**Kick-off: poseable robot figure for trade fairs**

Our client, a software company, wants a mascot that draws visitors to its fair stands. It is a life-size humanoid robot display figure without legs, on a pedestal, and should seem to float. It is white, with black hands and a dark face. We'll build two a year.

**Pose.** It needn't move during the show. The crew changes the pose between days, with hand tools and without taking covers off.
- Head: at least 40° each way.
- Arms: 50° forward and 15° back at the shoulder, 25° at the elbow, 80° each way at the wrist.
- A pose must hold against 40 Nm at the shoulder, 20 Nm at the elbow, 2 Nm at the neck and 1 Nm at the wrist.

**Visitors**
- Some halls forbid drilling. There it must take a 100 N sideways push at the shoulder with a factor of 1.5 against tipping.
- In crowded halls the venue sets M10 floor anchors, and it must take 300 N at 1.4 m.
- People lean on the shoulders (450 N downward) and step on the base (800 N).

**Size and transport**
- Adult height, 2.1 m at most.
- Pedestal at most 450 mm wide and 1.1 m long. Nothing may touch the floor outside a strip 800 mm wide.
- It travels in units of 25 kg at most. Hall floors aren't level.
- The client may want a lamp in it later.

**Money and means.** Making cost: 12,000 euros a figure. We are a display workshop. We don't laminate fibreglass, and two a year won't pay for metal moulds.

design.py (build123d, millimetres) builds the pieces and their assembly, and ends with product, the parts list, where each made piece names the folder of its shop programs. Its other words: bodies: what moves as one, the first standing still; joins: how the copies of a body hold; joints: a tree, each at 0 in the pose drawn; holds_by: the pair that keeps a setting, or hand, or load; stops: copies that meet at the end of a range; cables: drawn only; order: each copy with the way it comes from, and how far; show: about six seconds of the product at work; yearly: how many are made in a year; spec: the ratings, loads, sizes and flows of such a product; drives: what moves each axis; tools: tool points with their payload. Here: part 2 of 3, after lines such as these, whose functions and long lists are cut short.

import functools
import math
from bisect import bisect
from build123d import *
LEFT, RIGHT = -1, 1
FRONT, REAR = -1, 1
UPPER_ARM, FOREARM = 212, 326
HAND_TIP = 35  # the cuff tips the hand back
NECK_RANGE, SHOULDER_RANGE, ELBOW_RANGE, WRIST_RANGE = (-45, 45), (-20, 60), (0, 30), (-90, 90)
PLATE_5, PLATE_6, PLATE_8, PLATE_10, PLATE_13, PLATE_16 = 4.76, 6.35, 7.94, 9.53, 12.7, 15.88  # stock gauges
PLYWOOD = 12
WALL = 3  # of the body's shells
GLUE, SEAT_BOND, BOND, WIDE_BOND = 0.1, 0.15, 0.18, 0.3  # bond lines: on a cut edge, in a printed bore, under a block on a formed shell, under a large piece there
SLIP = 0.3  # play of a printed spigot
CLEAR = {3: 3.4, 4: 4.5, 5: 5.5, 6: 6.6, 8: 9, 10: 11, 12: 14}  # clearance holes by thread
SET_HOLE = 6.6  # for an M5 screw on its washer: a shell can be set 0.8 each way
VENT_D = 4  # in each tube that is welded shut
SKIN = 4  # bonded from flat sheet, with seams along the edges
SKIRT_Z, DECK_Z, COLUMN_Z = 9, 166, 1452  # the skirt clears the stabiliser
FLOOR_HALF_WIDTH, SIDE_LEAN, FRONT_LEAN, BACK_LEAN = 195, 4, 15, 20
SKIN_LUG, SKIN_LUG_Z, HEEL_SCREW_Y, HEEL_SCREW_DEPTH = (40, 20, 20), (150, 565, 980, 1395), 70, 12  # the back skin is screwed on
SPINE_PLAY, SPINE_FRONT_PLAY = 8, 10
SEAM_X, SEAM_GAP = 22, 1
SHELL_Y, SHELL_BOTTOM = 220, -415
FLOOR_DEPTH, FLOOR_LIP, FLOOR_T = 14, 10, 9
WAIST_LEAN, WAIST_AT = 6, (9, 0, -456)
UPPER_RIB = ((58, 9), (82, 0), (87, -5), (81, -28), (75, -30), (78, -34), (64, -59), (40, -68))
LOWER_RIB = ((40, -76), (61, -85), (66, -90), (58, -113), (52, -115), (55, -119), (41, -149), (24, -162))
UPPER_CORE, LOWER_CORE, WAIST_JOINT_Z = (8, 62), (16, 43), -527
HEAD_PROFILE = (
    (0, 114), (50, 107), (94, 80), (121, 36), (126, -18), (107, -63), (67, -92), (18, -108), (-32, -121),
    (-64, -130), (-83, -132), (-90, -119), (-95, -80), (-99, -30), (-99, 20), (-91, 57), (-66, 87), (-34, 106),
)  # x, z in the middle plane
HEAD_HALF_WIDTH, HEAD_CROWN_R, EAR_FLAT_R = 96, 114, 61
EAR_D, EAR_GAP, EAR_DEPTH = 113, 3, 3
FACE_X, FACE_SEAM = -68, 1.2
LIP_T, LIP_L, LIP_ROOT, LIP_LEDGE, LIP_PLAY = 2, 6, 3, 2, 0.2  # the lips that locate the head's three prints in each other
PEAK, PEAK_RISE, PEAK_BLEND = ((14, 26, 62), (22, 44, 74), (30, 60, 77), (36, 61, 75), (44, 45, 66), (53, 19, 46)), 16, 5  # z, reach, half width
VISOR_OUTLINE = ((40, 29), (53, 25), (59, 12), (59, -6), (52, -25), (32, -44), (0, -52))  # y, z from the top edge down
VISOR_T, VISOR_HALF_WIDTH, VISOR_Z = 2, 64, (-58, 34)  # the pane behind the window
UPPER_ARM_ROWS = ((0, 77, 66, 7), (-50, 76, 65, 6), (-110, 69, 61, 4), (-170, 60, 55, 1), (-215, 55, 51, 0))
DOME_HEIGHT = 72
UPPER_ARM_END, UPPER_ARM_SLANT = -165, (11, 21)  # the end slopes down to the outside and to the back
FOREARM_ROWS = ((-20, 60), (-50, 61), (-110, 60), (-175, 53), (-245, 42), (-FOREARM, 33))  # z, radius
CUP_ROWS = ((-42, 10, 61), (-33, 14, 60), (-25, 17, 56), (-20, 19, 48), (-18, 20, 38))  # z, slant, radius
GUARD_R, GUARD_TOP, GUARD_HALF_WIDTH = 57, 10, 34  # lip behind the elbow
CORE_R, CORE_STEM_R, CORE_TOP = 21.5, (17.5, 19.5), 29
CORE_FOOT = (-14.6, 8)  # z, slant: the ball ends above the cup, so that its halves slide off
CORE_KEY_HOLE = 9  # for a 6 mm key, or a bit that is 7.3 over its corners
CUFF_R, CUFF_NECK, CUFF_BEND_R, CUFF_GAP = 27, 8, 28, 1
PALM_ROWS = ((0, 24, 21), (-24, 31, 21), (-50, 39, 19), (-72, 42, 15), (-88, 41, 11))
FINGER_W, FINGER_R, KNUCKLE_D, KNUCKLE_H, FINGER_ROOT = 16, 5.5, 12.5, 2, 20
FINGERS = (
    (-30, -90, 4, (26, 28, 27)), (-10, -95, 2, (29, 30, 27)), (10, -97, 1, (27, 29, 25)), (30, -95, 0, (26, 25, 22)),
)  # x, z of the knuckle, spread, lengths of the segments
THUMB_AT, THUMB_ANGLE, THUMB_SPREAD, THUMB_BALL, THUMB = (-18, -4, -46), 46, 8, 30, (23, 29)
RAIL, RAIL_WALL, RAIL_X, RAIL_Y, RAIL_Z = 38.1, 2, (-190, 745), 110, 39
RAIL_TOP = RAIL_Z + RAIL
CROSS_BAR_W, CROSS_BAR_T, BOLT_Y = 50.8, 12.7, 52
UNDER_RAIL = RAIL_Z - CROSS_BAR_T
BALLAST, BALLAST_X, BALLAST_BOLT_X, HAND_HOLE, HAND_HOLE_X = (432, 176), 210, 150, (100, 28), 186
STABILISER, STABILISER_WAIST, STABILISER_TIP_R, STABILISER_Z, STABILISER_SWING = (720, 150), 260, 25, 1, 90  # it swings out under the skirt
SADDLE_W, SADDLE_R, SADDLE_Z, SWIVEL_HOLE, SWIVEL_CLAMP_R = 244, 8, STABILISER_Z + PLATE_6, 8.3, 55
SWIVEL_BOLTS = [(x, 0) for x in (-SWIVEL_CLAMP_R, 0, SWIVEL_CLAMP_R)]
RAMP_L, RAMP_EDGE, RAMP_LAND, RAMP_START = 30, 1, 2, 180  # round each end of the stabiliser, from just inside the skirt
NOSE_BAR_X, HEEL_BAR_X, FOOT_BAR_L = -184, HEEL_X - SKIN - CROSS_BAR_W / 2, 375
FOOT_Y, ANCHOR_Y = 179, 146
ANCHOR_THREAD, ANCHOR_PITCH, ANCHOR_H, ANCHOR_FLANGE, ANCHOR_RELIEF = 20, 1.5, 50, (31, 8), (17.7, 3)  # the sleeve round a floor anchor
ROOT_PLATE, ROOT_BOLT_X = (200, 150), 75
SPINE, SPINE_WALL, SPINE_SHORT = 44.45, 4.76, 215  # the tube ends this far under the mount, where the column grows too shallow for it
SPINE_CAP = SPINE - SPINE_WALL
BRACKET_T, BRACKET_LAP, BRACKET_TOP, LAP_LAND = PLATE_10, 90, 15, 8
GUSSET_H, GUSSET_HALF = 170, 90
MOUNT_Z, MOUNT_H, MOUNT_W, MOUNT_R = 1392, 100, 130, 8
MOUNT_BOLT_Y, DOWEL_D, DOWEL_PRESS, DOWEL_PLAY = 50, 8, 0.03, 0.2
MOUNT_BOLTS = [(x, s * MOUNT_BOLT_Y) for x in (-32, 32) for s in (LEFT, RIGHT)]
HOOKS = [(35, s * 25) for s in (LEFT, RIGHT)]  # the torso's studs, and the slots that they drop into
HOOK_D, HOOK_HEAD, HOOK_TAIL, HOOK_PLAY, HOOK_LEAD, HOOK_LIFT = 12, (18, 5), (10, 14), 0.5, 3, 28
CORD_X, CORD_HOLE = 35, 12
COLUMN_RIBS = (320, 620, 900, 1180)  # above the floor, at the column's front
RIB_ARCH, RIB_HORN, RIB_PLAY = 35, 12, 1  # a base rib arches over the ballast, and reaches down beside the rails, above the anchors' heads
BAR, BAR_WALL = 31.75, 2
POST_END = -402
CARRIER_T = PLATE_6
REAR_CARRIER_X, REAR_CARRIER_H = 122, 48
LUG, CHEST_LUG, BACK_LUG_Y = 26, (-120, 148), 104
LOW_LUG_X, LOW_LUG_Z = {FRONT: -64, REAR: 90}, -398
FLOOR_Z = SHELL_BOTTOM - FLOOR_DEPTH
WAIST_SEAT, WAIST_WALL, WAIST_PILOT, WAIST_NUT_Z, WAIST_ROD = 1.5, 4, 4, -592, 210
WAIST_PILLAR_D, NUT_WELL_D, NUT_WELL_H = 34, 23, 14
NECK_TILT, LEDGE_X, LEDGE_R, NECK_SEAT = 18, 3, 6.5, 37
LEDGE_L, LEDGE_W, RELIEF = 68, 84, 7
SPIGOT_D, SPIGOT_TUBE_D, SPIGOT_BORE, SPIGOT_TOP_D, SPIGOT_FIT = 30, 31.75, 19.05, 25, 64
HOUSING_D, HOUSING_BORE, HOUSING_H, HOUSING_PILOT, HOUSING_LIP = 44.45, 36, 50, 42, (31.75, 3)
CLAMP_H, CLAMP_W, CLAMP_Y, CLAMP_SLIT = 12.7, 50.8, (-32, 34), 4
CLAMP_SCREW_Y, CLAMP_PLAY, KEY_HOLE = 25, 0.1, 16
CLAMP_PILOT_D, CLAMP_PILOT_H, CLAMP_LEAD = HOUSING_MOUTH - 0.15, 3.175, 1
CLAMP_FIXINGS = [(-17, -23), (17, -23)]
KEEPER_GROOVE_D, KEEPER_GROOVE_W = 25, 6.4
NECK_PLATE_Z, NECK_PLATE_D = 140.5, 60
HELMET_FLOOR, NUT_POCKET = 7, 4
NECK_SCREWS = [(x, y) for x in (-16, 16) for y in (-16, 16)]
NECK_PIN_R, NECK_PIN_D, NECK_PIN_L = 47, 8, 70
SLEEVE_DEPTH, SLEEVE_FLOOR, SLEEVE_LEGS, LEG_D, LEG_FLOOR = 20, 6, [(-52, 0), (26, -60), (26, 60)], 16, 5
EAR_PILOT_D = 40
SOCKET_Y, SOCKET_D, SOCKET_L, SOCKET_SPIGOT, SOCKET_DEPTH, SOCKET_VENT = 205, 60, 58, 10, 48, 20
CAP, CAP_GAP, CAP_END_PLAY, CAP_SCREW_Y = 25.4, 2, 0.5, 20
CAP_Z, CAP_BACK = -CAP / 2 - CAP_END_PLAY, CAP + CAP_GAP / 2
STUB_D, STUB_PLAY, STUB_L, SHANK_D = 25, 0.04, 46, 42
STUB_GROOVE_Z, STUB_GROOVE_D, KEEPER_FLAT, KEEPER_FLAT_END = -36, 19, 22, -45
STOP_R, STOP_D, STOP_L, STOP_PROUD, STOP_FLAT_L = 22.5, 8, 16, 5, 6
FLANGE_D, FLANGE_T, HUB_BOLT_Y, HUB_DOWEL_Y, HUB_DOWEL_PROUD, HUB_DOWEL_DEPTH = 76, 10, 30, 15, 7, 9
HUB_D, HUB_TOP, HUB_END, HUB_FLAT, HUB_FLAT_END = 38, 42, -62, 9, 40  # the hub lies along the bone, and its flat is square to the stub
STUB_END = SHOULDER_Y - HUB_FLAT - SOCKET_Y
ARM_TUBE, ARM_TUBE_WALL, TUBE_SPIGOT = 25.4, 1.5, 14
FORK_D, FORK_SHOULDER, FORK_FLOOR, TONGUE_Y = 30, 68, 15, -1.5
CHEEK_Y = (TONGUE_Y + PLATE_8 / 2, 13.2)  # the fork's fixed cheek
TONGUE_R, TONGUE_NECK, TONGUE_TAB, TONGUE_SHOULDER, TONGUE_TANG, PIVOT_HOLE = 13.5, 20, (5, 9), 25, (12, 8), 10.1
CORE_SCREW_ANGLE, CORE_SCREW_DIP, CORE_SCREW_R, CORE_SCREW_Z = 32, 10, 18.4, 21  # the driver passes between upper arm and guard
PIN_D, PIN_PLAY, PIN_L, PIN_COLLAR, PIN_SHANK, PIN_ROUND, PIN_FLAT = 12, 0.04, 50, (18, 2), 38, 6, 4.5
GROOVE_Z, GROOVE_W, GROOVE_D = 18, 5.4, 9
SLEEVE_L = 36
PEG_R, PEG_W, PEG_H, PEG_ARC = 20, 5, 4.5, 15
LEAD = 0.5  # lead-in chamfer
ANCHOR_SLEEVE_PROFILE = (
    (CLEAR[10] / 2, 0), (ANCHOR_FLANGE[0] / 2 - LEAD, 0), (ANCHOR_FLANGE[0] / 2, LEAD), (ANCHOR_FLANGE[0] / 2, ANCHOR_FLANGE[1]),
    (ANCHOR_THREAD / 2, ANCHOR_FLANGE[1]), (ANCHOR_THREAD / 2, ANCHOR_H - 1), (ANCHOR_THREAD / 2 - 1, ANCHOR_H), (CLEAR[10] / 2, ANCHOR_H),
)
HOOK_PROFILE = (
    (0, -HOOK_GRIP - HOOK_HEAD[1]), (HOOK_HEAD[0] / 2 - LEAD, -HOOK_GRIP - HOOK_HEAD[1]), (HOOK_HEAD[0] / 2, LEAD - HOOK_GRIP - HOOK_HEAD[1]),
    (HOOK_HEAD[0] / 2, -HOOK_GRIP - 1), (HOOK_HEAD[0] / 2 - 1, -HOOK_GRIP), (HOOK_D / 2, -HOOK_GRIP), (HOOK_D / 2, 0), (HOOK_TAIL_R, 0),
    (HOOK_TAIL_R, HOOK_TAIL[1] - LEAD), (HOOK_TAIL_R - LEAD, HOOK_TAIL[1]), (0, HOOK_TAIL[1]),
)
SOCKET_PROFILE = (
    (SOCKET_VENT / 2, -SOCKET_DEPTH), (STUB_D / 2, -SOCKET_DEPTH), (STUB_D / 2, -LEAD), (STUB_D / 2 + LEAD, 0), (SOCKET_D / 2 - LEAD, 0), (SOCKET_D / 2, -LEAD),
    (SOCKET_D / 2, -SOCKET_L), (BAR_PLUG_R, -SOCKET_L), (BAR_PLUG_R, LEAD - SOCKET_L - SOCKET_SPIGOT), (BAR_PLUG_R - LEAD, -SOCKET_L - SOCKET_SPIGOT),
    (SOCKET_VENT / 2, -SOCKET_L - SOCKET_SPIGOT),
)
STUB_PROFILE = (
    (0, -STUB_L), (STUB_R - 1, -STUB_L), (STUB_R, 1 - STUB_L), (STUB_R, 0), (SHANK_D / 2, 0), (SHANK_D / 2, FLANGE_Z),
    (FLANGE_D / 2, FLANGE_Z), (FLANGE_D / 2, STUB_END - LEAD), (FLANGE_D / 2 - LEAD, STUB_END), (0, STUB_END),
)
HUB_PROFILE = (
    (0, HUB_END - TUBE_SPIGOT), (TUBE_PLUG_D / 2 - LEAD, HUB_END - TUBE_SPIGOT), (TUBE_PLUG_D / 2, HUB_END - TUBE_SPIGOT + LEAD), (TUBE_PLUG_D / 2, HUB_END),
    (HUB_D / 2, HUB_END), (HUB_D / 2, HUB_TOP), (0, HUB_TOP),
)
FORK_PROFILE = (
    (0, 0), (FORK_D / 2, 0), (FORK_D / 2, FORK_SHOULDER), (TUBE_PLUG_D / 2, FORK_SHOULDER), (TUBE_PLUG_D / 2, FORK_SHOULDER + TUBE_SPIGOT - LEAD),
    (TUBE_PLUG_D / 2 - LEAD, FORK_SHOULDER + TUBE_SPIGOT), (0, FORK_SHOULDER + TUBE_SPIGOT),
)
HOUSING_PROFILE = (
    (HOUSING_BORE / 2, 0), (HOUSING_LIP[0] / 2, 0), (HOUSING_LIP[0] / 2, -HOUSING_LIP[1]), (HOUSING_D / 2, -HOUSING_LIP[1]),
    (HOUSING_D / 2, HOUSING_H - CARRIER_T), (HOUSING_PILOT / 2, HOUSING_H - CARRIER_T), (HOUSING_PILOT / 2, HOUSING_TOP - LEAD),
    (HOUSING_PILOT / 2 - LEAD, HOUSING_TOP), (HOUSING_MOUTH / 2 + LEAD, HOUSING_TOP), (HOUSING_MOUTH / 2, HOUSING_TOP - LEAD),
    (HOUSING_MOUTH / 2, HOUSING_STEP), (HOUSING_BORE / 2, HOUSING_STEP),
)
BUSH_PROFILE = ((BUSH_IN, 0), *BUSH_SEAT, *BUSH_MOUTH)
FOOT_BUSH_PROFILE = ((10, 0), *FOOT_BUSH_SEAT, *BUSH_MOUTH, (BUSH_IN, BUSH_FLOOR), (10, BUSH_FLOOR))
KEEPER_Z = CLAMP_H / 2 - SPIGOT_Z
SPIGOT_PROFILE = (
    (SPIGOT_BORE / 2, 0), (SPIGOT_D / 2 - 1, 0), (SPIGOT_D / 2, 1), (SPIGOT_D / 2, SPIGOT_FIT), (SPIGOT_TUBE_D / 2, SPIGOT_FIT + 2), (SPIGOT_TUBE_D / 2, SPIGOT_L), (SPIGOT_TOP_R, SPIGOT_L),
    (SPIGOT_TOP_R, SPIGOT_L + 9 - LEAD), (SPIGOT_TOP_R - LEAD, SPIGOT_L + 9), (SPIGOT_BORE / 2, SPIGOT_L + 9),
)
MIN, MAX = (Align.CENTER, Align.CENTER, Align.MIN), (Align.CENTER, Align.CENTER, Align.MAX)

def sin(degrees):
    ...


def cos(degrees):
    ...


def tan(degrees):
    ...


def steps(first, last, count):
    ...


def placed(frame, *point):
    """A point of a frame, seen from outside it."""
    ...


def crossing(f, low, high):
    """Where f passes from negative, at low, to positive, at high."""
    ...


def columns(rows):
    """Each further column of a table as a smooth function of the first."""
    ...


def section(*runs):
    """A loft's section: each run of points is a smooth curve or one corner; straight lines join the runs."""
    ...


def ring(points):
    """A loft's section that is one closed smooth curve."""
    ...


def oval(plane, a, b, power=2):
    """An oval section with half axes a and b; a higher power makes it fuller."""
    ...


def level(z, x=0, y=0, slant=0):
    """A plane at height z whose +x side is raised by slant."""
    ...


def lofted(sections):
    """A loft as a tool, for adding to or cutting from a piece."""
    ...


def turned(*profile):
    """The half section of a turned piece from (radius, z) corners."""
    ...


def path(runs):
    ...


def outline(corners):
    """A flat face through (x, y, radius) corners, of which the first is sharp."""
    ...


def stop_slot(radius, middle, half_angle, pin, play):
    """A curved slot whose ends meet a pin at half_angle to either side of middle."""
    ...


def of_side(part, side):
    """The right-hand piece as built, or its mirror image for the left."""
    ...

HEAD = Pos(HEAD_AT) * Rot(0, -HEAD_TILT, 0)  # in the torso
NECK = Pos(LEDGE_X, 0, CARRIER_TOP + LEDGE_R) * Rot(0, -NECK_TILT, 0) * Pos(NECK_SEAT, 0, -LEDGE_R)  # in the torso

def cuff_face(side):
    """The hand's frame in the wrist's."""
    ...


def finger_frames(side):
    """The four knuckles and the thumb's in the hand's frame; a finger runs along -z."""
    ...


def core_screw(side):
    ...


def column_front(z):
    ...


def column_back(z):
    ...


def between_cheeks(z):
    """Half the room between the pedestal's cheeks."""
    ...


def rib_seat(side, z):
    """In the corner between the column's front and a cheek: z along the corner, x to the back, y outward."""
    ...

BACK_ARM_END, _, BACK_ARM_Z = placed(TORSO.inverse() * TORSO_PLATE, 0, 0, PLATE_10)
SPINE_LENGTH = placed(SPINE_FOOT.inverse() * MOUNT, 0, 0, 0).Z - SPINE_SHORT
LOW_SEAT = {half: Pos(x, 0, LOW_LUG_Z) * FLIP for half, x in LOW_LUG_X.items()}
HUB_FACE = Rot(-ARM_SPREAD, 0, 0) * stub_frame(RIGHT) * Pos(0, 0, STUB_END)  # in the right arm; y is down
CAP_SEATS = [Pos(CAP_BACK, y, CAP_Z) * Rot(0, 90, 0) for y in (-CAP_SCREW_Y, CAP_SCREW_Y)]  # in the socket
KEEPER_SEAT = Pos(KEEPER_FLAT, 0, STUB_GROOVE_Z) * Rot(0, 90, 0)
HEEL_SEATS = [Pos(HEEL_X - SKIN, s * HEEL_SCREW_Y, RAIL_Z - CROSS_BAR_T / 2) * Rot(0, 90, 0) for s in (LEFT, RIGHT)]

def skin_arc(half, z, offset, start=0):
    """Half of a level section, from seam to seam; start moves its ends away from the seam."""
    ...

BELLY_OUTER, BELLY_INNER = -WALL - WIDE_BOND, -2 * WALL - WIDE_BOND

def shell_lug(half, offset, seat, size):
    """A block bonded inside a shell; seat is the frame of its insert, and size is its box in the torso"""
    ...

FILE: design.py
def make_low_lug(half):
    x = LOW_LUG_X[half]
    return shell_lug(half, BELLY_INNER if half == FRONT else -WALL, LOW_SEAT[half], ((x - half * 10, half * 300), (-LUG / 2, LUG / 2), (LOW_LUG_Z, LOW_LUG_Z + 18)))


def floor_section(z, inset):
    arcs = [skin_arc(half, SHELL_BOTTOM, -inset) for half in (FRONT, REAR)]
    return ring([(p.X, p.Y, z) for p in arcs[0][:-1] + arcs[1][:0:-1]])


def make_torso_floor():
    """Closes the shells from below, and sits on the post's foot."""
    lip, rim = WALL + SEAM_GAP, SHELL_BOTTOM - SEAM_GAP / 2
    with BuildPart() as floor:
        loft([floor_section(rim - (rim - FLOOR_Z) * sin(t) / sin(80), FLOOR_DEPTH * (0.3 * sin(t) + 1 - cos(t))) for t in steps(0, 80, 6)])
        extrude(floor_section(rim, lip), FLOOR_LIP, dir=(0, 0, 1))
        extrude(floor_section(FLOOR_Z + FLOOR_T, 13), 30, dir=(0, 0, 1), mode=Mode.SUBTRACT)
        with Locations((0, 0, FLOOR_Z)):  # socket for the post
            Box(BAR + 10, BAR + 10, POST_END - 2 - FLOOR_Z, align=MIN)
            Cylinder(CLEAR[8] / 2, 60, mode=Mode.SUBTRACT)
        with Locations((0, 0, POST_END - PLATE_10)):
            Box(BAR + 2 * SLIP, BAR + 2 * SLIP, 20, align=MIN, mode=Mode.SUBTRACT)
        with Locations(*((x, 0, FLOOR_Z + 1) for x in LOW_LUG_X.values())):  # wells for the shells' screws
            Cylinder(LEG_D / 2, LOW_LUG_Z - FLOOR_Z - 1, align=MIN)
        with Locations(*((x, 0, LOW_LUG_Z - LEG_FLOOR) for x in LOW_LUG_X.values())):
            Cylinder(LEG_D / 2 - 2, 40, align=MAX, mode=Mode.SUBTRACT)
            Cylinder(SET_HOLE / 2, 20, mode=Mode.SUBTRACT)
        with Locations((UPPER_CORE[0], 0, FLOOR_Z)):  # seat of the waist
            Cylinder(UPPER_CORE[1] + SLIP, 2 * WAIST_SEAT, mode=Mode.SUBTRACT)
    return floor.part


def waist_rib(profile, core, top, bottom):
    """A stepped rib on its upright core, hollow and open at the top. A pillar stands on its floor round the rod, and takes the nut's whole force."""
    leaning = Pos(WAIST_AT) * Rot(0, -WAIST_LEAN, 0)
    (x, r), high, low = core, profile[0][1], profile[-1][1]
    inside = [(radius - 8, min(max(z, low + 10), high - 12)) for radius, z in (profile[2], profile[4], profile[6])]
    with BuildSketch() as half:
        Polygon((0, high), *profile, (0, low), align=None)
        fillet(half.vertices().filter_by(lambda v: v.X > 1 and v.Y < high), 1.5)
    with BuildPart() as room:
        add(Solid.revolve(turned((0, inside[0][1]), *inside, (0, inside[-1][1])), 360, Axis.Z).moved(leaning))
        with Locations((x, 0, top)):
            Cylinder(r - WAIST_WALL, top - bottom + 2, align=MAX)
        with Locations((0, 0, top)):
            Cylinder(WAIST_PILLAR_D / 2, WAIST_ROD, align=MAX, mode=Mode.SUBTRACT)
    with BuildPart() as rib:
        add(Solid.revolve(Plane.XZ * half.face(), 360, Axis.Z).moved(leaning))
        with Locations((x, 0, top)):
            Cylinder(r, top - bottom, align=MAX)
        add(room.part, mode=Mode.SUBTRACT)
    return rib.part


def make_upper_waist_rib():
    (x, r), top = LOWER_CORE, FLOOR_Z + WAIST_SEAT
    with BuildPart() as rib:
        add(waist_rib(UPPER_RIB, UPPER_CORE, top, WAIST_AT[2] - 22))
        split(bisect_by=level(WAIST_JOINT_Z))
        with Locations((x, 0, WAIST_JOINT_Z)):  # foot and pilot for the lower rib
            Cylinder(r, 14, align=MIN)
            Cylinder(r - WAIST_WALL - SLIP, WAIST_PILOT, align=MAX)
        with Locations((0, 0, top)):  # room for the floor's nut
            CounterBoreHole(CLEAR[8] / 2, NUT_WELL_D / 2, NUT_WELL_H)
    return rib.part


def make_lower_waist_rib():
    with BuildPart() as rib:
        add(waist_rib(LOWER_RIB, LOWER_CORE, WAIST_JOINT_Z, WAIST_AT[2] - 104))
        with Locations((0, 0, WAIST_JOINT_Z)):  # the pillar ends under the upper rib's pilot
            Cylinder(WAIST_PILLAR_D / 2 + 1, WAIST_PILOT, align=MAX, mode=Mode.SUBTRACT)
        with Locations((0, 0, WAIST_NUT_Z)):  # well for the nut
            Cylinder(NUT_WELL_D / 2, WAIST_ROD, align=MAX, mode=Mode.SUBTRACT)
            Cylinder(CLEAR[8] / 2, WAIST_ROD, mode=Mode.SUBTRACT)
    return rib.part


# ================================================================ Head
NECK_IN_HEAD = HEAD.inverse() * NECK


def head_section(y, half, inset):
    """Across the head at y: the middle profile shrinks to the ear's circle as a sphere would."""
    sphere = lambda v: math.sqrt(HEAD_CROWN_R**2 - (v * HEAD_HALF_WIDTH / half) ** 2)
    share = max((sphere(y) - sphere(half)) / (sphere(0) - sphere(half)), 0)
    points, flat = [], EAR_FLAT_R + inset / 3
    for x, z in HEAD_PROFILE:
        r = math.hypot(x, z)
        jaw = max(-x - z - 100, 0) / 110  # the jaw narrows sooner than the crown
        radius = flat + (r - inset - flat) * share ** (1 + 0.4 * jaw)
        points.append((x * radius / r, y, z * radius / r))
    return ring(points)


@functools.cache
def head_body(inset=0):
    half = HEAD_HALF_WIDTH - 2 * inset
    return lofted([head_section(half * sin(t) / sin(56), half, inset) for t in steps(-56, 56, 13)])


def neck_plate_outline(margin=0):
    """Round the spigot, with an ear for the stop pin."""
    big, small = NECK_PLATE_D / 2 + margin, NECK_PIN_D + 2 + margin
    lean = math.degrees(math.acos((big - small) / NECK_PIN_R))
    a, b = (big * cos(lean), big * sin(lean)), (NECK_PIN_R + small * cos(lean), small * sin(lean))
    c, d = (b[0], -b[1]), (a[0], -a[1])
    return Face(Wire(path([[b, a], [a, (-big, 0), d], [d, c], [c, (NECK_PIN_R + small, 0), b]])))


def neck_boss(margin=0):
    """The solid seat for the neck plate, inside the helmet."""
    top = NECK_IN_HEAD * Pos(0, 0, NECK_PLATE_Z + PLATE_10 + HELMET_FLOOR + NUT_POCKET + margin)
    return Solid.extrude(neck_plate_outline(4 + margin), (0, 0, -100)).moved(top)


def face_opening(inset):
    """The head's hollow where the face plate meets it, drawn in by inset, as a prism along x."""
    rim = head_body(WALL).split(Plane.YZ.offset(FACE_X), Keep.BOTTOM).faces().sort_by(Axis.X)[-1].outer_wire()
    across = [(rim @ t, (rim % t).cross(Vector(1, 0, 0))) for t in steps(0, 1, 49)[:-1]]
    points = [p - normal * math.copysign(inset, normal.dot(p)) - Vector(2 * LIP_L, 0, 0) for p, normal in across]
    return Solid.extrude(ring(points), (4 * LIP_L, 0, 0))


def visor_way():
    """The room that the visor needs on its way in; the lips leave it free."""
    low, high = VISOR_Z
    return Solid.make_box(-FACE_X, 2 * VISOR_HALF_WIDTH + 2, high - low + 2, Plane((1.5 * FACE_X, -VISOR_HALF_WIDTH - 1, low - 1)))


@functools.cache
def right_helmet():
    up = placed(NECK_IN_HEAD, 0, 0, 1) - placed(NECK_IN_HEAD, 0, 0, 0)
    seat = NECK_IN_HEAD * Pos(0, 0, NECK_PLATE_Z + PLATE_10)
    with BuildPart() as ledge:  # a straight mouth for the face plate's lip
        with Locations((FACE_X, 0, 0)):
            Box(2 * LIP_L, 300, 300)
        add([face_opening(LIP_LEDGE), visor_way()], mode=Mode.SUBTRACT)
    with BuildPart() as room:
        add(head_body(WALL))
        add([neck_boss(), ledge.part], mode=Mode.SUBTRACT)
    with BuildPart() as helmet:
        add(head_body())
        add(room.part, mode=Mode.SUBTRACT)
        extrude(seat * neck_plate_outline(SLIP), 100, dir=-up, mode=Mode.SUBTRACT)
        with Locations(*(seat * Pos(x, y) for x, y in NECK_SCREWS)):
            Cylinder(CLEAR[4] / 2, HELMET_FLOOR + 1, align=MIN, mode=Mode.SUBTRACT)
        with BuildSketch(Plane(seat).offset(HELMET_FLOOR)):  # pockets for the nuts
            with Locations(*NECK_SCREWS):
                RegularPolygon(NUT[4][0] / 2 + SEAT_BOND, 6, major_radius=False)
        extrude(amount=NUT_POCKET + 1, mode=Mode.SUBTRACT)
        with BuildSketch(Plane.XZ.offset(-HEAD_HALF_WIDTH)):
            Circle(EAR_D / 2 + EAR_GAP)
        extrude(amount=EAR_DEPTH, both=True, mode=Mode.SUBTRACT)
        with BuildSketch(Plane.XZ.offset(-HEAD_HALF_WIDTH)):
            Circle(EAR_PILOT_D / 2 + SEAT_BOND)
        extrude(amount=12, mode=Mode.SUBTRACT)
        split(bisect_by=Plane.YZ.offset(FACE_X))
        split(bisect_by=Plane.XZ, keep=Keep.BOTTOM)
    return helmet.part


def helmet_lip():
    """Along the middle seam, from the brow over the crown to the nape and under the jaw: it stands on the right half and is bonded inside the left"""
    start = Pos(FACE_X + LIP_L + 2, 0, 0)
    with BuildPart() as root:
        with Locations(start):
            Box(300, LIP_ROOT, 300, align=(Align.MIN, Align.MIN, Align.CENTER))
        add(head_body(WALL / 2), mode=Mode.INTERSECT)
    with BuildPart() as lip:
        with Locations(start):
            Box(300, LIP_L, 300, align=(Align.MIN, Align.MAX, Align.CENTER))
        add(head_body(WALL + LIP_PLAY), mode=Mode.INTERSECT)
        add(root.part)
        add([head_body(WALL + LIP_PLAY + LIP_T), neck_boss(LIP_ROOT)], mode=Mode.SUBTRACT)
    return lip.part


def make_helmet(side):
    with BuildPart() as helmet:
        add(of_side(right_helmet(), side))
        if side == RIGHT:
            add(helmet_lip())
    return helmet.part


def visor_window():
    corner, *rest = [(0, y, z) for y, z in VISOR_OUTLINE]
    return section([corner, *rest, *((x, -y, z) for x, y, z in rest[-2::-1]), (0, -corner[1], corner[2])])


def make_face_plate():
    with BuildPart() as seam:  # a rebate round the rim draws the line against the helmet
        with Locations((FACE_X, 0, 0)):
            Box(2 * FACE_SEAM, 300, 300)
        add(head_body(FACE_SEAM), mode=Mode.SUBTRACT)
    with BuildPart() as lip:  # on a flange inside the rim; it is bonded in the helmet's mouth
        with Locations((FACE_X, 0, 0)):
            Box(LIP_ROOT, 300, 300, align=(Align.MAX, Align.CENTER, Align.CENTER))
        add(head_body(WALL - 1), mode=Mode.INTERSECT)
        add(face_opening(LIP_LEDGE + LIP_PLAY).split(Plane.YZ.offset(FACE_X)).split(Plane.YZ.offset(FACE_X + LIP_L), Keep.BOTTOM))
        chamfer(lip.faces().sort_by(Axis.X)[-1].edges(), LEAD)
        add([face_opening(LIP_LEDGE + LIP_PLAY + LIP_T), visor_way()], mode=Mode.SUBTRACT)
    with BuildPart() as face:
        add(head_body())
        loft([oval(level(z, FACE_X, slant=-PEAK_RISE), reach, half) for z, reach, half in PEAK])
        fillet(face.edges(Select.NEW), PEAK_BLEND)
        split(bisect_by=Plane.YZ.offset(FACE_X), keep=Keep.BOTTOM)
        add(seam.part, mode=Mode.SUBTRACT)
        add(head_body(WALL), mode=Mode.SUBTRACT)
        add(lip.part)
        extrude(visor_window(), 150, dir=(-1, 0, 0), mode=Mode.SUBTRACT)
    return face.part


def behind_visor():
    """The pane's inner face: shrunk and set back, which leaves an even wall."""
    return Pos(0.6 * VISOR_T, 0, 0) * head_body(WALL + BOND + 0.4 * VISOR_T)


def make_visor():
    """A formed pane, bonded behind the window."""
    low, high = VISOR_Z
    with BuildPart() as visor:
        with Locations((-100, 0, (low + high) / 2)):
            Box(100, 2 * VISOR_HALF_WIDTH, high - low)
        add(head_body(WALL + BOND), mode=Mode.INTERSECT)
        add(behind_visor(), mode=Mode.SUBTRACT)
    return visor.part


def make_ear_disc():
    with BuildPart() as ear:
        Cylinder(EAR_D / 2, EAR_DEPTH + 1, align=MIN)
        fillet(ear.edges().group_by(Axis.Z)[-1], 1.5)
        Cylinder(EAR_PILOT_D / 2, WALL, align=MAX)
        chamfer(ear.edges().group_by(Axis.Z)[0], 0.5)
        Cylinder(EAR_PILOT_D / 2 - WALL, WALL, align=MAX, mode=Mode.SUBTRACT)
    return ear.part


# ================================================================ Arm shells
ARM_END = Plane(Pos(0, 0, UPPER_ARM_END) * Rot(-UPPER_ARM_SLANT[0], UPPER_ARM_SLANT[1], 0))
arm_depth, arm_width, arm_shift = columns(UPPER_ARM_ROWS)
forearm_radius = columns(FOREARM_ROWS)[0]


@functools.cache
def upper_arm_body(inset=0):
    """The right upper arm, domed at the shoulder."""
    dome = DOME_HEIGHT - inset
    rows = [(dome * sin(t), 0, cos(t)) for t in (88, 80, 68, 55, 42, 28, 14)] + [(z, z, 1) for z in steps(0, UPPER_ARM_ROWS[-1][0], 11)]
    return lofted([oval(level(z, 0, -arm_shift(row)), (arm_depth(row) - inset) * size, (arm_width(row) - inset) * size) for z, row, size in rows])


@functools.cache
def right_upper_arm():
    flange = Plane(HUB_FACE).offset(-FLANGE_T)
    with BuildPart() as room:
        add(upper_arm_body(WALL))
        with BuildSketch(flange.offset(1)):  # saddle for the stub's flange
            with Locations((0, -100)):
                Rectangle(200, 200)
            Circle(FLANGE_D / 2 + SEAT_BOND, mode=Mode.SUBTRACT)
        extrude(amount=FLANGE_T - 2, mode=Mode.SUBTRACT)
    with BuildPart() as arm:
        add(upper_arm_body())
        add(room.part, mode=Mode.SUBTRACT)
        with BuildSketch(flange):
            Circle(FLANGE_D / 2 + 3)
        extrude(amount=-80, mode=Mode.SUBTRACT)
        split(bisect_by=ARM_END)
    return arm.part


def make_upper_arm_shell(side):
    with BuildPart() as arm:
        add(of_side(right_upper_arm(), side))
    return arm.part


def arm_end_section(z, inset):
    """The upper arm's section in its sloping end, moved z along the bone."""
    points = []
    for t in range(0, 360, 20):
        height = UPPER_ARM_END
        for _ in range(6):
            x, y = (arm_depth(height) - inset) * cos(t), (arm_width(height) - inset) * sin(t) - arm_shift(height)
            height = UPPER_ARM_END - (ARM_END.z_dir.X * x + ARM_END.z_dir.Y * y) / ARM_END.z_dir.Z
        points.append((x, y, height + z))
    return ring(points)


def make_upper_arm_cap(side):
    """The lower bulkhead, bonded on the elbow's fork."""
    with BuildPart() as cap:
        loft([arm_end_section(0, 0), arm_end_section(-2, 0.8), arm_end_section(-3.5, 3)])
        extrude(arm_end_section(0, WALL + SLIP), 6, dir=(0, 0, 1))
        extrude(arm_end_section(0, 2 * WALL), 8, dir=(0, 0, 1), mode=Mode.SUBTRACT)
        with Locations((0, 0, CORE_TOP - UPPER_ARM)):
            Cylinder(CORE_STEM_R[1], FORK_SHOULDER - CORE_TOP - 6, align=MIN)
            Cylinder(FORK_D / 2 + SEAT_BOND, 100, mode=Mode.SUBTRACT)
        if side == LEFT:
            mirror(about=Plane.XZ, mode=Mode.REPLACE)
    return cap.part


def make_elbow_core(side):
    """Half of the white ball and its stem, screwed to the fork from behind. The left half has a key hole over the elbow's bolt."""
    waist, top = CORE_STEM_R
    with BuildPart() as core:
        Sphere(CORE_R)
        Cone(waist - 1, top, CORE_TOP, align=MIN)
        Sphere(CORE_R - 1.8, mode=Mode.SUBTRACT)
        Cylinder(FORK_D / 2, CORE_TOP, align=MIN, mode=Mode.SUBTRACT)
        split(bisect_by=level(CORE_FOOT[0], slant=CORE_FOOT[1]))
        with BuildSketch(Plane.XZ.offset(-TONGUE_Y)):  # the tongue swings in this slit
            for angle in ELBOW_RANGE:
                Rectangle(TONGUE_NECK + 2, 40, rotation=-angle, align=(Align.CENTER, Align.MAX))
        extrude(amount=PLATE_8 / 2 + 0.5, both=True, mode=Mode.SUBTRACT)
        with Locations(Rot(90, 0, 0)):  # for the elbow bolt's key
            Cylinder(CORE_KEY_HOLE / 2, 2 * CORE_R, align=MIN, mode=Mode.SUBTRACT)
        with Locations(core_screw(side)):
            CounterSinkHole(CLEAR[3] / 2, 3.4, 6, counter_sink_angle=90)
            Cylinder(3.4, 3, align=MIN, mode=Mode.SUBTRACT)
        split(bisect_by=Plane.XZ.offset(-side * SLIP / 2), keep=Keep.BOTTOM if side == RIGHT else Keep.TOP)
    return core.part


CUP_SEAM = level(CUP_ROWS[0][0], slant=CUP_ROWS[0][1])


def make_elbow_cup():
    """The forearm's rounded top and upper bulkhead, with the lip behind the elbow."""
    rows = lambda inset, count: [oval(level(z - inset * k / 3, slant=slant), (r - inset) / cos(slant), r - inset) for k, (z, slant, r) in enumerate(CUP_ROWS[:count])]
    spigot = CUP_ROWS[0][2] - WALL - 1
    with BuildPart() as guard:
        with Locations((0, 0, GUARD_TOP)):
            Cylinder(GUARD_R, 30, align=MAX)
            Cylinder(GUARD_R - WALL, 30, align=MAX, mode=Mode.SUBTRACT)
        with BuildSketch(Plane.YZ):
            with Locations((0, GUARD_TOP - 20)):
                RectangleRounded(2 * GUARD_HALF_WIDTH, 39, 12)
        extrude(amount=GUARD_R + 1, mode=Mode.INTERSECT)
    with BuildPart() as cup:
        loft(rows(0, len(CUP_ROWS)))
        add(guard.part)
        extrude(oval(CUP_SEAM, spigot / cos(CUP_ROWS[0][1]), spigot), 6, dir=(0, 0, -1))
        loft([oval(level(z - 9, slant=slant), (r - 7) / cos(slant), r - 7) for z, slant, r in CUP_ROWS[:3]], mode=Mode.SUBTRACT)
        with Locations((0, 0, -CORE_R - 4)):  # boss on the tube
            Cylinder(ARM_TUBE / 2 + 4, 32, align=MAX)
            Cylinder(ARM_TUBE / 2 + SEAT_BOND, 100, mode=Mode.SUBTRACT)
        Sphere(CORE_R + 1.5, mode=Mode.SUBTRACT)
    return cup.part


def forearm_profile(inset, bottom):
    top = FOREARM_ROWS[0][0]
    return section([(forearm_radius(z) - inset, 0, z) for z in steps(top, bottom, 12)], [(0, 0, bottom)], [(0, 0, top)])


def make_forearm_shell():
    with BuildPart() as arm:
        revolve(forearm_profile(0, -FOREARM), Axis.Z)
        fillet(arm.edges().group_by(Axis.Z)[0], 2)
        revolve(forearm_profile(WALL, 8 - FOREARM), Axis.Z, mode=Mode.SUBTRACT)
        with Locations((0, 0, -FOREARM)):  # lower bulkhead on the wrist sleeve
            Cylinder(ARM_TUBE / 2 + 4, 28, align=MIN)
            Cylinder(ARM_TUBE / 2 + SEAT_BOND, 80, mode=Mode.SUBTRACT)
        with BuildSketch(level(-FOREARM)):  # the cuff's peg ends the wrist's turn
            add(stop_slot(PEG_R, 180, WRIST_RANGE[1] + PEG_ARC, PEG_W, 2 * SLIP))
        extrude(amount=PEG_H, mode=Mode.SUBTRACT)
        with Locations(Pos(0, 0, GROOVE_Z - FOREARM - CUFF_GAP) * Rot(0, 90, 0)):  # for the set screw's key
            Cylinder(3, 50, align=MIN, mode=Mode.SUBTRACT)
        split(bisect_by=CUP_SEAM, keep=Keep.BOTTOM)
    return arm.part


# ================================================================ Hands
def pin_socket():
    """The wrist pin's shank with its flat, in the wrist's frame."""
    with BuildSketch() as socket:
        Circle(PIN_D / 2 + SEAT_BOND)
        split(bisect_by=Plane.YZ.offset(-PIN_FLAT - SEAT_BOND))
    with BuildSketch() as mouth:
        Circle(PIN_D / 2 + SEAT_BOND)
    return Solid.extrude(socket.face(), (0, 0, -PIN_SHANK - 1)).fuse(Solid.extrude(mouth.face(), (0, 0, -PIN_ROUND - 0.5)))


def make_cuff(side):
    with BuildPart() as cuff:
        Cylinder(CUFF_R, CUFF_NECK, align=MAX)
        fillet(cuff.edges().group_by(Axis.Z)[-1], 2.5)
        with BuildSketch(level(-CUFF_NECK)):
            Circle(CUFF_R)
        revolve(axis=Axis((0, side * CUFF_BEND_R, -CUFF_NECK), (side, 0, 0)), revolution_arc=HAND_TIP)
        extrude(stop_slot(PEG_R, 180, PEG_ARC, PEG_W, 0), PEG_H, dir=(0, 0, 1))  # stop peg
        add(pin_socket(), mode=Mode.SUBTRACT)
    return cuff.part


def finger(segments):
    """Along -z from its knuckle: rounded segments, each after a narrow neck."""
    with BuildPart() as digit:
        Cylinder(KNUCKLE_D / 2, sum(segments[:-1]) + len(segments) * KNUCKLE_H, align=MAX)
        for k, length in enumerate(segments):
            with BuildPart():
                with BuildSketch(level(-sum(segments[:k]) - (k + 1) * KNUCKLE_H)):
                    RectangleRounded(FINGER_W, FINGER_W, FINGER_R)
                segment = extrude(amount=-length)
                fillet(segment.edges().group_by(Axis.Z)[-1], 1.2)
                fillet(edges().group_by(Axis.Z)[0], FINGER_R - 0.5 if k == len(segments) - 1 else 1.2)
    return digit.part


def make_palm(side):
    """The whole black hand in one piece, with its five fixed digits."""
    knuckles, thumb = finger_frames(side)
    with BuildPart() as palm:
        loft([oval(level(z), wide, thick, 2.2 - z / 70) for z, wide, thick in PALM_ROWS])
        for knuckle, (*_, segments) in zip(knuckles, FINGERS):
            with BuildSketch(Plane(knuckle)):
                RectangleRounded(FINGER_W, FINGER_W, FINGER_R)
            extrude(amount=FINGER_ROOT)
            add(finger(segments).moved(knuckle))
        with Locations(thumb):
            Cone(FINGER_W / 2 + 0.5, 13, THUMB_BALL, align=MIN)
            add(finger(THUMB))
        add(pin_socket().moved(cuff_face(side).inverse()), mode=Mode.SUBTRACT)
    return palm.part


# ================================================================ Sawn lengths, along z from 0; a mitre raises its cut toward +x
def box_tube(size, wall, length, start=0, end=0):
    with BuildPart() as tube:
        with BuildSketch(level(-size)):
            RectangleRounded(size, size, 1.5 * wall)
            RectangleRounded(size - 2 * wall, size - 2 * wall, wall / 2, mode=Mode.SUBTRACT)
        extrude(amount=length + 2 * size)
        split(bisect_by=level(0, slant=start))
        split(bisect_by=level(length, slant=end), keep=Keep.BOTTOM)
    return tube.part


def arm_tube(length):
    with BuildPart() as tube:
        Cylinder(ARM_TUBE / 2, length, align=MIN)
        Hole(ARM_TUBE / 2 - ARM_TUBE_WALL)
    return tube.part


def vented(tube, length):
    with BuildPart() as piece:
        add(tube)
        with Locations(Pos(0, 0, length / 2) * Rot(0, 90, 0)):
            Cylinder(VENT_D / 2, RAIL, align=MIN, mode=Mode.SUBTRACT)
    return piece.part


BOX_TUBES = {
    "rail": (RAIL, RAIL_WALL, RAIL_X[1] - RAIL_X[0], 0, 0),
    "end_member": (RAIL, RAIL_WALL, 2 * RAIL_Y - RAIL, 0, 0),
    "spine": (SPINE, SPINE_WALL, SPINE_LENGTH, -FRONT_LEAN, 0),
    "post": (BAR, BAR_WALL, -BAR / 2 - POST_END, 0, 0),
    "shoulder_bar": (BAR, BAR_WALL, 2 * (SOCKET_Y - SOCKET_L), 0, 0),
    "back_arm": (BAR, BAR_WALL, BACK_ARM_END - BAR / 2, 0, FRONT_LEAN),
}
ARM_TUBES = {
    "upper_arm_tube": UPPER_ARM - FORK_SHOULDER + HUB_END,
    "forearm_tube": FOREARM + CUFF_GAP - PIN_COLLAR[1] - SLEEVE_L - TONGUE_SHOULDER - PLATE_5,
}


def make_rail():
    return box_tube(*BOX_TUBES["rail"])


def make_end_member():
    return vented(box_tube(*BOX_TUBES["end_member"]), BOX_TUBES["end_member"][2])


def make_spine():
    return box_tube(*BOX_TUBES["spine"])


def make_post():
    return box_tube(*BOX_TUBES["post"])


def make_shoulder_bar():
    return box_tube(*BOX_TUBES["shoulder_bar"])


def make_back_arm():
    return vented(box_tube(*BOX_TUBES["back_arm"]), BOX_TUBES["back_arm"][2])


def make_upper_arm_tube():
    return vented(arm_tube(ARM_TUBES["upper_arm_tube"]), ARM_TUBES["upper_arm_tube"])


def make_forearm_tube():
    return arm_tube(ARM_TUBES["forearm_tube"])


def make_cross_bar():
    """Tapped M12: it lies on the rails for the root plate, or under them for the ballast."""
    with BuildPart() as bar:
        Box(CROSS_BAR_W, 2 * RAIL_Y + RAIL - 12, CROSS_BAR_T, align=MIN)
        with Locations((0, -BOLT_Y), (0, BOLT_Y)):
            Hole(6)
    return bar.part


def make_nose_bar():
    """Lies under the rails, as wide as the cover allows. Each end is tapped M10 for a foot, and M20 x 1.5 for an anchor sleeve."""
    with BuildPart() as bar:
        Box(CROSS_BAR_W, FOOT_BAR_L, CROSS_BAR_T, align=MIN)
        with Locations((0, -FOOT_Y), (0, FOOT_Y)):
            Hole(5)
        with Locations((0, -ANCHOR_Y), (0, ANCHOR_Y)):
            Hole(ANCHOR_THREAD / 2)
    return bar.part


def make_heel_bar():
    """The same, with two M5 in its rear edge that hold the cover to the frame."""
    with BuildPart() as bar:
        add(make_nose_bar())
        with Locations(*(Pos(-HEEL_BAR_X, 0, -UNDER_RAIL) * seat for seat in HEEL_SEATS)):
            Hole(2.5, HEEL_SCREW_DEPTH)
    return bar.part

def make_anchor_sleeve():
    """Run down on to the floor by its knurled flange once the frame is level; a brushed-on locking patch keeps the setting.

    An M10 anchor passes through it and bears on its top, so the preload bends no bar.
    """
    (relief_d, relief_w), flange_h = ANCHOR_RELIEF, ANCHOR_FLANGE[1]
    with BuildPart() as sleeve:
        revolve(turned(*ANCHOR_SLEEVE_PROFILE), Axis.Z)
        revolve(keeper_groove(flange_h + relief_w / 2, relief_d, relief_w), Axis.Z, mode=Mode.SUBTRACT)
    return sleeve.part


def make_hook_stud():
    """Its tail is welded in the torso plate. Its neck lies in a slot of the spine plate, and its head behind that plate."""
    return lathed(HOOK_PROFILE)


# ================================================================ Plates, from z = 0 up
BALLAST_BOLTS = [(x, y) for x in (-BALLAST_BOLT_X, BALLAST_BOLT_X) for y in (-BOLT_Y, BOLT_Y)]
ROOT_BOLTS = [(x, y) for x in (-ROOT_BOLT_X, ROOT_BOLT_X) for y in (-BOLT_Y, BOLT_Y)]


def make_ballast_plate():
    """Lifted in from above by its two hand holes."""
    with BuildPart() as plate:
        with BuildSketch():
            RectangleRounded(*BALLAST, 12)
            with Locations(*BALLAST_BOLTS):
                Circle(CLEAR[12] / 2, mode=Mode.SUBTRACT)
            with Locations((-HAND_HOLE_X, 0), (HAND_HOLE_X, 0)):
                SlotOverall(*HAND_HOLE, rotation=90, mode=Mode.SUBTRACT)
        extrude(amount=PLATE_16)
    return plate.part


def make_stabiliser():
    """The floor plate for a floor that can't be drilled: it lies lengthwise under the base, and swings across it. Tapped M8 for its pivot and two clamp bolts."""
    (length, width), waist, r = STABILISER, STABILISER_WAIST / 2, STABILISER_TIP_R
    end = [(waist, -width / 2, 4 * r), (length / 2, -r, r - 5), (length / 2, r, r - 5), (waist, width / 2, 4 * r)]
    with BuildPart() as plate:
        extrude(outline([(0, -width / 2, 0), *end, *((-x, -y, radius) for x, y, radius in end)]), PLATE_6)
        with Locations(*SWIVEL_BOLTS):
            Hole(4)
    return plate.part


def ramp_outline(margin, start):
    """One end of the stabiliser from start on, with its edge moved out by margin."""
    (length, width), r = STABILISER, STABILISER_TIP_R
    slope, tip = (width / 2 - r) / ((length - STABILISER_WAIST) / 2), length / 2 + margin
    half = lambda x: r + (length / 2 - x) * slope + margin * math.hypot(1, slope)
    return outline([(start, -half(start), 0), (tip, -half(tip), r - 5 + margin), (tip, half(tip), r - 5 + margin), (start, half(start), 0)])


def make_ramp():
    """Bonded round an end of the stabiliser. It is soft, so that a foot bends it down to the floor and not off the plate."""
    with BuildPart() as ramp:
        extrude(ramp_outline(RAMP_L, RAMP_START), RAMP_EDGE)
        add(lofted([Pos(0, 0, RAMP_EDGE) * ramp_outline(RAMP_L, RAMP_START), Pos(0, 0, PLATE_6) * ramp_outline(RAMP_LAND, RAMP_START)]))
        extrude(ramp_outline(GLUE, RAMP_START - 10), 2 * PLATE_6, both=True, mode=Mode.SUBTRACT)
    return ramp.part


def saddle_openings():
    """The pivot's hole, and a quadrant slot for each clamp bolt, whose ends stop the swing."""
    half = STABILISER_SWING / 2
    return [Face(Wire.make_circle(SWIVEL_HOLE / 2)), *(stop_slot(SWIVEL_CLAMP_R, start + half, half, 8, CLEAR[8] - 8) for start in (0, 180))]


def make_saddle():
    """A channel welded under the rails, which carries the stabiliser."""
    high = RAIL_Z - SADDLE_Z
    with BuildPart() as saddle:
        with BuildSketch(Plane.YZ):
            with Locations((0, high)):
                RectangleRounded(SADDLE_W, 2 * high, SADDLE_R + PLATE_6)
                RectangleRounded(SADDLE_W - 2 * PLATE_6, 2 * (high - PLATE_6), SADDLE_R, mode=Mode.SUBTRACT)
        extrude(amount=STABILISER[1] / 2, both=True)
        split(bisect_by=level(high), keep=Keep.BOTTOM)
        extrude(saddle_openings(), PLATE_6, dir=(0, 0, 1), mode=Mode.SUBTRACT)
    return saddle.part


def tab_outline(size, radius):
    """A tab whose root lies along x."""
    w, h = size
    return outline([(-w / 2, 0, 0), (w / 2, 0, 0), (w / 2, h, radius), (-w / 2, h, radius)])


def make_root_plate():
    with BuildPart() as plate:
        with BuildSketch():
            RectangleRounded(*ROOT_PLATE, 10)
            with Locations(*ROOT_BOLTS):
                Circle(CLEAR[12] / 2, mode=Mode.SUBTRACT)
            Circle(CORD_HOLE, mode=Mode.SUBTRACT)
        extrude(amount=PLATE_10)
    return plate.part


def make_gusset():
    """Laps the spine's side and stands on the root plate."""
    edge = lambda z, side: (side * (SPINE / 2 - LAP_LAND) / cos(FRONT_LEAN) - z * tan(FRONT_LEAN), z)
    corners = [(-GUSSET_HALF, 0, 0), (GUSSET_HALF, 0, 0), (GUSSET_HALF, 12, 0), (*edge(GUSSET_H, 1), 4), (*edge(GUSSET_H, -1), 4), (*edge(52, -1), 15), (-GUSSET_HALF, 12, 0)]
    with BuildPart() as gusset:
        extrude(outline(corners), PLATE_6)
    return gusset.part


def make_spine_cap():
    """Closes the spine's top round the cord; it is welded on before the brackets."""
    with BuildPart() as cap:
        with BuildSketch():
            RectangleRounded(SPINE_CAP, SPINE_CAP, SPINE_WALL)
            Circle(CORD_HOLE / 2, mode=Mode.SUBTRACT)
        extrude(amount=PLATE_5)
    return cap.part


def make_mount_bracket():
    """Laps the spine's side, and carries the spine plate up in the column's shallow top; x from the mount's centre up the column, y back from its front."""
    front, low = SKIN + SPINE_FRONT_PLAY, -SPINE_SHORT - BRACKET_LAP
    near, far = front + LAP_LAND, front + SPINE - LAP_LAND
    depth = ((column_back(MOUNT_Z) - column_front(MOUNT_Z)) * cos(BACK_LEAN) - SKIN - SPINE_PLAY) / cos(BACK_LEAN - FRONT_LEAN)
    back = lambda x: depth - x * tan(BACK_LEAN - FRONT_LEAN)
    corners = [
        (BRACKET_TOP, SKIN, 0), (-MOUNT_H / 2, SKIN, 0), (-MOUNT_H / 2, front, 5), (-SPINE_SHORT, near, 0), (low, near, 5), (low, far, 5),
        ((depth - far) / tan(BACK_LEAN - FRONT_LEAN), far, 0), (BRACKET_TOP, back(BRACKET_TOP), 20),
    ]
    with BuildPart() as bracket:
        extrude(outline(corners), BRACKET_T)
    return bracket.part


def mount_plate(thickness, bolt_hole):
    with BuildPart() as plate:
        with BuildSketch():
            RectangleRounded(MOUNT_H, MOUNT_W, MOUNT_R)
            with Locations((CORD_X, 0)):
                Circle(CORD_HOLE / 2, mode=Mode.SUBTRACT)
        extrude(amount=thickness)
        with Locations(*MOUNT_BOLTS):
            Hole(bolt_hole / 2)
    return plate.part


def make_spine_plate():
    """The torso's studs drop into the two flared slots in its top edge, and hang there with the bolt holes in line."""
    r, top = (HOOK_D + HOOK_PLAY) / 2, MOUNT_H / 2
    with BuildPart() as plate:
        add(mount_plate(PLATE_13, CLEAR[10]))
        with BuildSketch():
            for x, y in HOOKS:
                centre = x + HOOK_PLAY / 2
                flank = [(centre, r), (top - HOOK_LEAD, r), (top, r + HOOK_LEAD)]
                with Locations((0, y)):
                    Polygon(*((u, -v) for u, v in flank), *flank[::-1], align=None)
                with Locations((centre, y)):
                    Circle(r)
        extrude(amount=PLATE_13, mode=Mode.SUBTRACT)
    return plate.part


def make_torso_plate():
    """Tapped M10: the bolts come from inside the column, so the figure lifts off with its chest shut."""
    with BuildPart() as plate:
        add(mount_plate(PLATE_10, 10))
        with Locations(*HOOKS):
            Hole(HOOK_TAIL[0] / 2)
    return plate.part


def make_post_foot():
    with BuildPart() as foot:
        with BuildSketch():
            RectangleRounded(BAR, BAR, 3)
        extrude(amount=PLATE_10)
        Hole(4)
    return foot.part


def carrier_outline():
    """The flat part, from one side of the ledge round to the other."""
    (x, y), w, root = CHEST_LUG, LEDGE_W / 2, LEDGE_X - RELIEF
    half = [(LEDGE_X, w, 0), (root, w, 2), (root, w + RELIEF, 2), (38, w + RELIEF, 4), (38, 74, 8), (-20, 74, 25), (x + 2, y + 20, 12), (x - 17, y - 2, 12), (-66, 48, 25)]
    return [*half, *((a, -b, r) for a, b, r in half[::-1])]


def make_chest_carrier():
    """Lies on the shoulder bar; carries the neck on its ledge, the neck sleeve and the front shell."""
    x, y = CHEST_LUG
    with BuildPart() as carrier:
        extrude(outline(carrier_outline()), CARRIER_T)
        with BuildSketch(Plane.YZ.offset(LEDGE_X)):
            Rectangle(LEDGE_W, CARRIER_T, align=(Align.CENTER, Align.MIN))
        revolve(axis=Axis((LEDGE_X, 0, CARRIER_T + LEDGE_R), (0, -1, 0)), revolution_arc=NECK_TILT)
        with BuildSketch(Plane(Pos(0, 0, -BAR / 2) * NECK)):
            add(Pos(-NECK_SEAT, 0) * Rot(0, 0, -90) * tab_outline((LEDGE_W, LEDGE_L), 12))
            Circle(HOUSING_PILOT / 2 + GLUE, mode=Mode.SUBTRACT)
            with Locations(*CLAMP_FIXINGS):
                Circle(2.5, mode=Mode.SUBTRACT)
        extrude(amount=-CARRIER_T)
        with Locations((x, -y), (x, y)):
            Hole(SET_HOLE / 2)
        with Locations(*SLEEVE_LEGS):
            Hole(2.5)
    return carrier.part


def make_rear_carrier():
    """Threaded over the back arm; carries the rear shell."""
    with BuildPart() as carrier:
        with BuildSketch():
            RectangleRounded(2 * BACK_LUG_Y + LUG, REAR_CARRIER_H, 10)
            with Locations((0, -0.2)):
                RectangleRounded(BAR + 0.4, BAR + 0.4, 2.5, mode=Mode.SUBTRACT)
            with Locations((-BACK_LUG_Y, 0), (BACK_LUG_Y, 0)):
                Circle(SET_HOLE / 2, mode=Mode.SUBTRACT)
        extrude(amount=PLATE_5)
    return carrier.part


def make_column_rib(number):
    """One of a pair, bonded in the corner between the column's front and a cheek. It backs the back skin, and the spine stands free between the two."""
    seat = rib_seat(RIGHT, COLUMN_RIBS[number])
    spot = lambda x, y: placed(seat, x, y, PLYWOOD)
    cheek = lambda x: crossing(lambda y: spot(x, y).Y - between_cheeks(spot(x, y).Z) + GLUE, -20, 20)
    inner = crossing(lambda y: spot(0, y).Y - SPINE / 2 - BRACKET_T - SPINE_PLAY, -FLOOR_HALF_WIDTH, 0)
    back = lambda y: crossing(lambda x: spot(x, y).X - column_back(spot(x, y).Z) + SKIN / cos(BACK_LEAN) + SLIP, 0, 300)
    with BuildPart() as rib:
        extrude(outline([(GLUE, cheek(0), 0), (GLUE, inner, 0), (back(inner), inner, 6), (back(0), cheek(back(0)), 0)]), PLYWOOD)
    return rib.part


def make_base_rib():
    """Bonded in the cover, which slides on it along the rails."""
    high, inner, outer = DECK_Z - SKIN - RAIL_TOP, RAIL_Y - RAIL / 2, RAIL_Y + RAIL / 2 + RIB_PLAY
    wide = lambda z: between_cheeks(RAIL_TOP + z)
    half = [(wide(high), high, 0), (wide(-RIB_HORN), -RIB_HORN, 0), (outer, -RIB_HORN, 6), (outer, 0, 0), (inner, 0, 0), (inner, RIB_ARCH, 12)]
    with BuildPart() as rib:
        extrude(outline([*half, *((-y, z, r) for y, z, r in half[::-1])]), PLYWOOD)
    return rib.part


# ================================================================ Neck
def lathed(profile):
    with BuildPart() as piece:
        revolve(turned(*profile), Axis.Z)
    return piece.part


def make_neck_housing():
    return lathed(HOUSING_PROFILE)


def make_neck_bush():
    """It stands on the housing's step, and is shut in under the clamp collar."""
    return lathed(BUSH_PROFILE)


def make_neck_foot_bush():
    return lathed(FOOT_BUSH_PROFILE)


def keeper_groove(z, diameter, width):
    """For the tip of an M5 screw, or a thread's relief."""
    low, high = z - width / 2, z + width / 2
    return turned((diameter / 2, low), (diameter, low), (diameter, high), (diameter / 2, high))


def make_neck_spigot():
    with BuildPart() as spigot:
        revolve(turned(*SPIGOT_PROFILE), Axis.Z)
        revolve(keeper_groove(KEEPER_Z, KEEPER_GROOVE_D, KEEPER_GROOVE_W), Axis.Z, mode=Mode.SUBTRACT)
    return spigot.part


def make_clamp_collar():
    """The screw across its slit squeezes the spigot; a second one runs in the spigot's groove and keeps the head on.

    Its pilot centres it in the housing's mouth to 0.08, and the spigot has 0.1 of room in collar and bushes together.
    """
    w, (y0, y1) = CLAMP_W / 2, CLAMP_Y
    with BuildPart() as collar:
        with BuildSketch():
            with Locations((0, (y0 + y1) / 2)):
                Rectangle(CLAMP_W, y1 - y0)
        extrude(amount=CLAMP_H)
        Cylinder(CLAMP_PILOT_D / 2, CLAMP_PILOT_H, align=MAX)
        chamfer(collar.edges().group_by(Axis.Z)[0], LEAD)
        Hole((SPIGOT_D + CLAMP_PLAY) / 2)
        chamfer(collar.edges().filter_by(GeomType.CIRCLE).group_by(Axis.Z)[-1], CLAMP_LEAD)
        Box(CLAMP_SLIT, y1, 3 * CLAMP_H, align=(Align.CENTER, Align.MIN, Align.CENTER), mode=Mode.SUBTRACT)
        with Locations(*CLAMP_FIXINGS):
            Hole(CLEAR[5] / 2)
        with Locations(Pos(0, CLAMP_SCREW_Y, CLAMP_H / 2) * Rot(0, 90, 0)):
            Cylinder(CLEAR[6] / 2, w, align=MIN, mode=Mode.SUBTRACT)
            Cylinder(3, w, align=MAX, mode=Mode.SUBTRACT)
        with Locations(Pos(0, 0, CLAMP_H / 2) * Rot(0, 90, 0)):
            Cylinder(2.5, w, align=MIN, mode=Mode.SUBTRACT)
    return collar.part


def make_neck_plate():
    with BuildPart() as plate:
        extrude(neck_plate_outline(), PLATE_10, dir=(0, 0, 1))
        Hole(SPIGOT_TOP_D / 2)
        with Locations((NECK_PIN_R, 0)):
            Hole((NECK_PIN_D - DOWEL_PRESS) / 2)
        with Locations(*NECK_SCREWS):
            Hole(CLEAR[4] / 2)
    return plate.part


# ================================================================ Shoulder, elbow and wrist
SWING_HALF = (SHOULDER_RANGE[1] - SHOULDER_RANGE[0]) / 2
STOP_FLAT = STOP_R * cos(SWING_HALF) - STOP_D / 2
HUB_BOLTS, HUB_DOWELS = ([(0, -y), (0, y)] for y in (HUB_BOLT_Y, HUB_DOWEL_Y))


def drilled(d, depth):
    """A blind hole down from z = 0, with the drill's point."""
    return Solid.revolve(turned((0, 0), (d / 2, 0), (d / 2, -depth), (0, -depth - 0.3 * d)), 360, Axis.Z)


def make_shoulder_socket():
    """Welded in the shoulder bar. The back of its mouth is cut away for the cap; behind that sits the keeper screw."""
    with BuildPart() as socket:
        revolve(turned(*SOCKET_PROFILE), Axis.Z)
        with Locations((-CAP_GAP / 2, 0, 2 * CAP_Z), (KEEPER_FLAT, 0, KEEPER_FLAT_END)):
            Box(SOCKET_D, SOCKET_D, SOCKET_L, align=(Align.MIN, Align.CENTER, Align.MIN), mode=Mode.SUBTRACT)
        with Locations(*CAP_SEATS):
            Hole(4)
        with Locations(KEEPER_SEAT):
            Hole(2.5, KEEPER_FLAT)
        with Locations((-STOP_R, 0)):
            add(drilled(STOP_D - DOWEL_PRESS, STOP_L - STOP_PROUD), mode=Mode.SUBTRACT)
    return socket.part


def make_shoulder_cap():
    """Its two screws squeeze the stub into the socket's half bore; the gap between the two stays open."""
    with BuildPart() as cap:
        with Locations((CAP_BACK - CAP / 2, 0, CAP_Z)):
            Box(CAP, SOCKET_D, CAP)
        Hole(STUB_D / 2)
        with Locations(*CAP_SEATS):
            Hole(CLEAR[8] / 2)
    return cap.part


def make_shoulder_stub():
    """The flat on its shank meets the socket's pin at both ends of the swing; the keeper runs in its groove."""
    with BuildPart() as stub:
        revolve(turned(*STUB_PROFILE), Axis.Z)
        revolve(keeper_groove(STUB_GROOVE_Z, STUB_GROOVE_D, KEEPER_GROOVE_W), Axis.Z, mode=Mode.SUBTRACT)
        with Locations((-STOP_FLAT, 0, 0)):
            Box(SHANK_D, SHANK_D, STOP_FLAT_L, align=(Align.MAX, Align.CENTER, Align.MIN), mode=Mode.SUBTRACT)
        with Locations(*HUB_BOLTS):
            Hole(CLEAR[8] / 2)
        with Locations(*((x, y, STUB_END) for x, y in HUB_DOWELS)):
            add(drilled(DOWEL_D + DOWEL_PLAY, HUB_DOWEL_DEPTH), mode=Mode.SUBTRACT)
    return stub.part


def make_arm_hub():
    """Plugs the upper arm's tube, and is welded to it all round in the open. The stub is dowelled and bolted to its flat."""
    with BuildPart() as hub:
        revolve(turned(*HUB_PROFILE), Axis.Z)
        with Locations(HUB_FACE * Pos(0, HUB_FLAT_END)):
            Box(FLANGE_D, 2 * FLANGE_D, HUB_D, align=(Align.CENTER, Align.MAX, Align.MAX), mode=Mode.SUBTRACT)
        with Locations(*(HUB_FACE * Pos(x, y) for x, y in HUB_BOLTS)):
            Hole(4)
        with Locations(*(HUB_FACE * Pos(x, y) for x, y in HUB_DOWELS)):
            Hole((DOWEL_D - DOWEL_PRESS) / 2)
    return hub.part


def make_elbow_fork():
    """Ball-ended, and cut away to one cheek that is tapped M10; the other cheek is the loose jaw."""
    with BuildPart() as fork:
        revolve(turned(*FORK_PROFILE), Axis.Z)
        Sphere(FORK_D / 2, arc_size2=0, align=MAX)
        with Locations((0, CHEEK_Y[0] - FORK_D / 2, FORK_FLOOR), (0, CHEEK_Y[1] + FORK_D / 2, FORK_FLOOR)):
            Box(FORK_D + 2, FORK_D, FORK_D + 2, align=MAX, mode=Mode.SUBTRACT)
        with Locations(Rot(90, 0, 0)):
            Hole(5)
        with Locations(*(core_screw(s) for s in (LEFT, RIGHT))):
            Hole(1.5, CORE_SCREW_R - FORK_D / 2 + 7)
    return fork.part
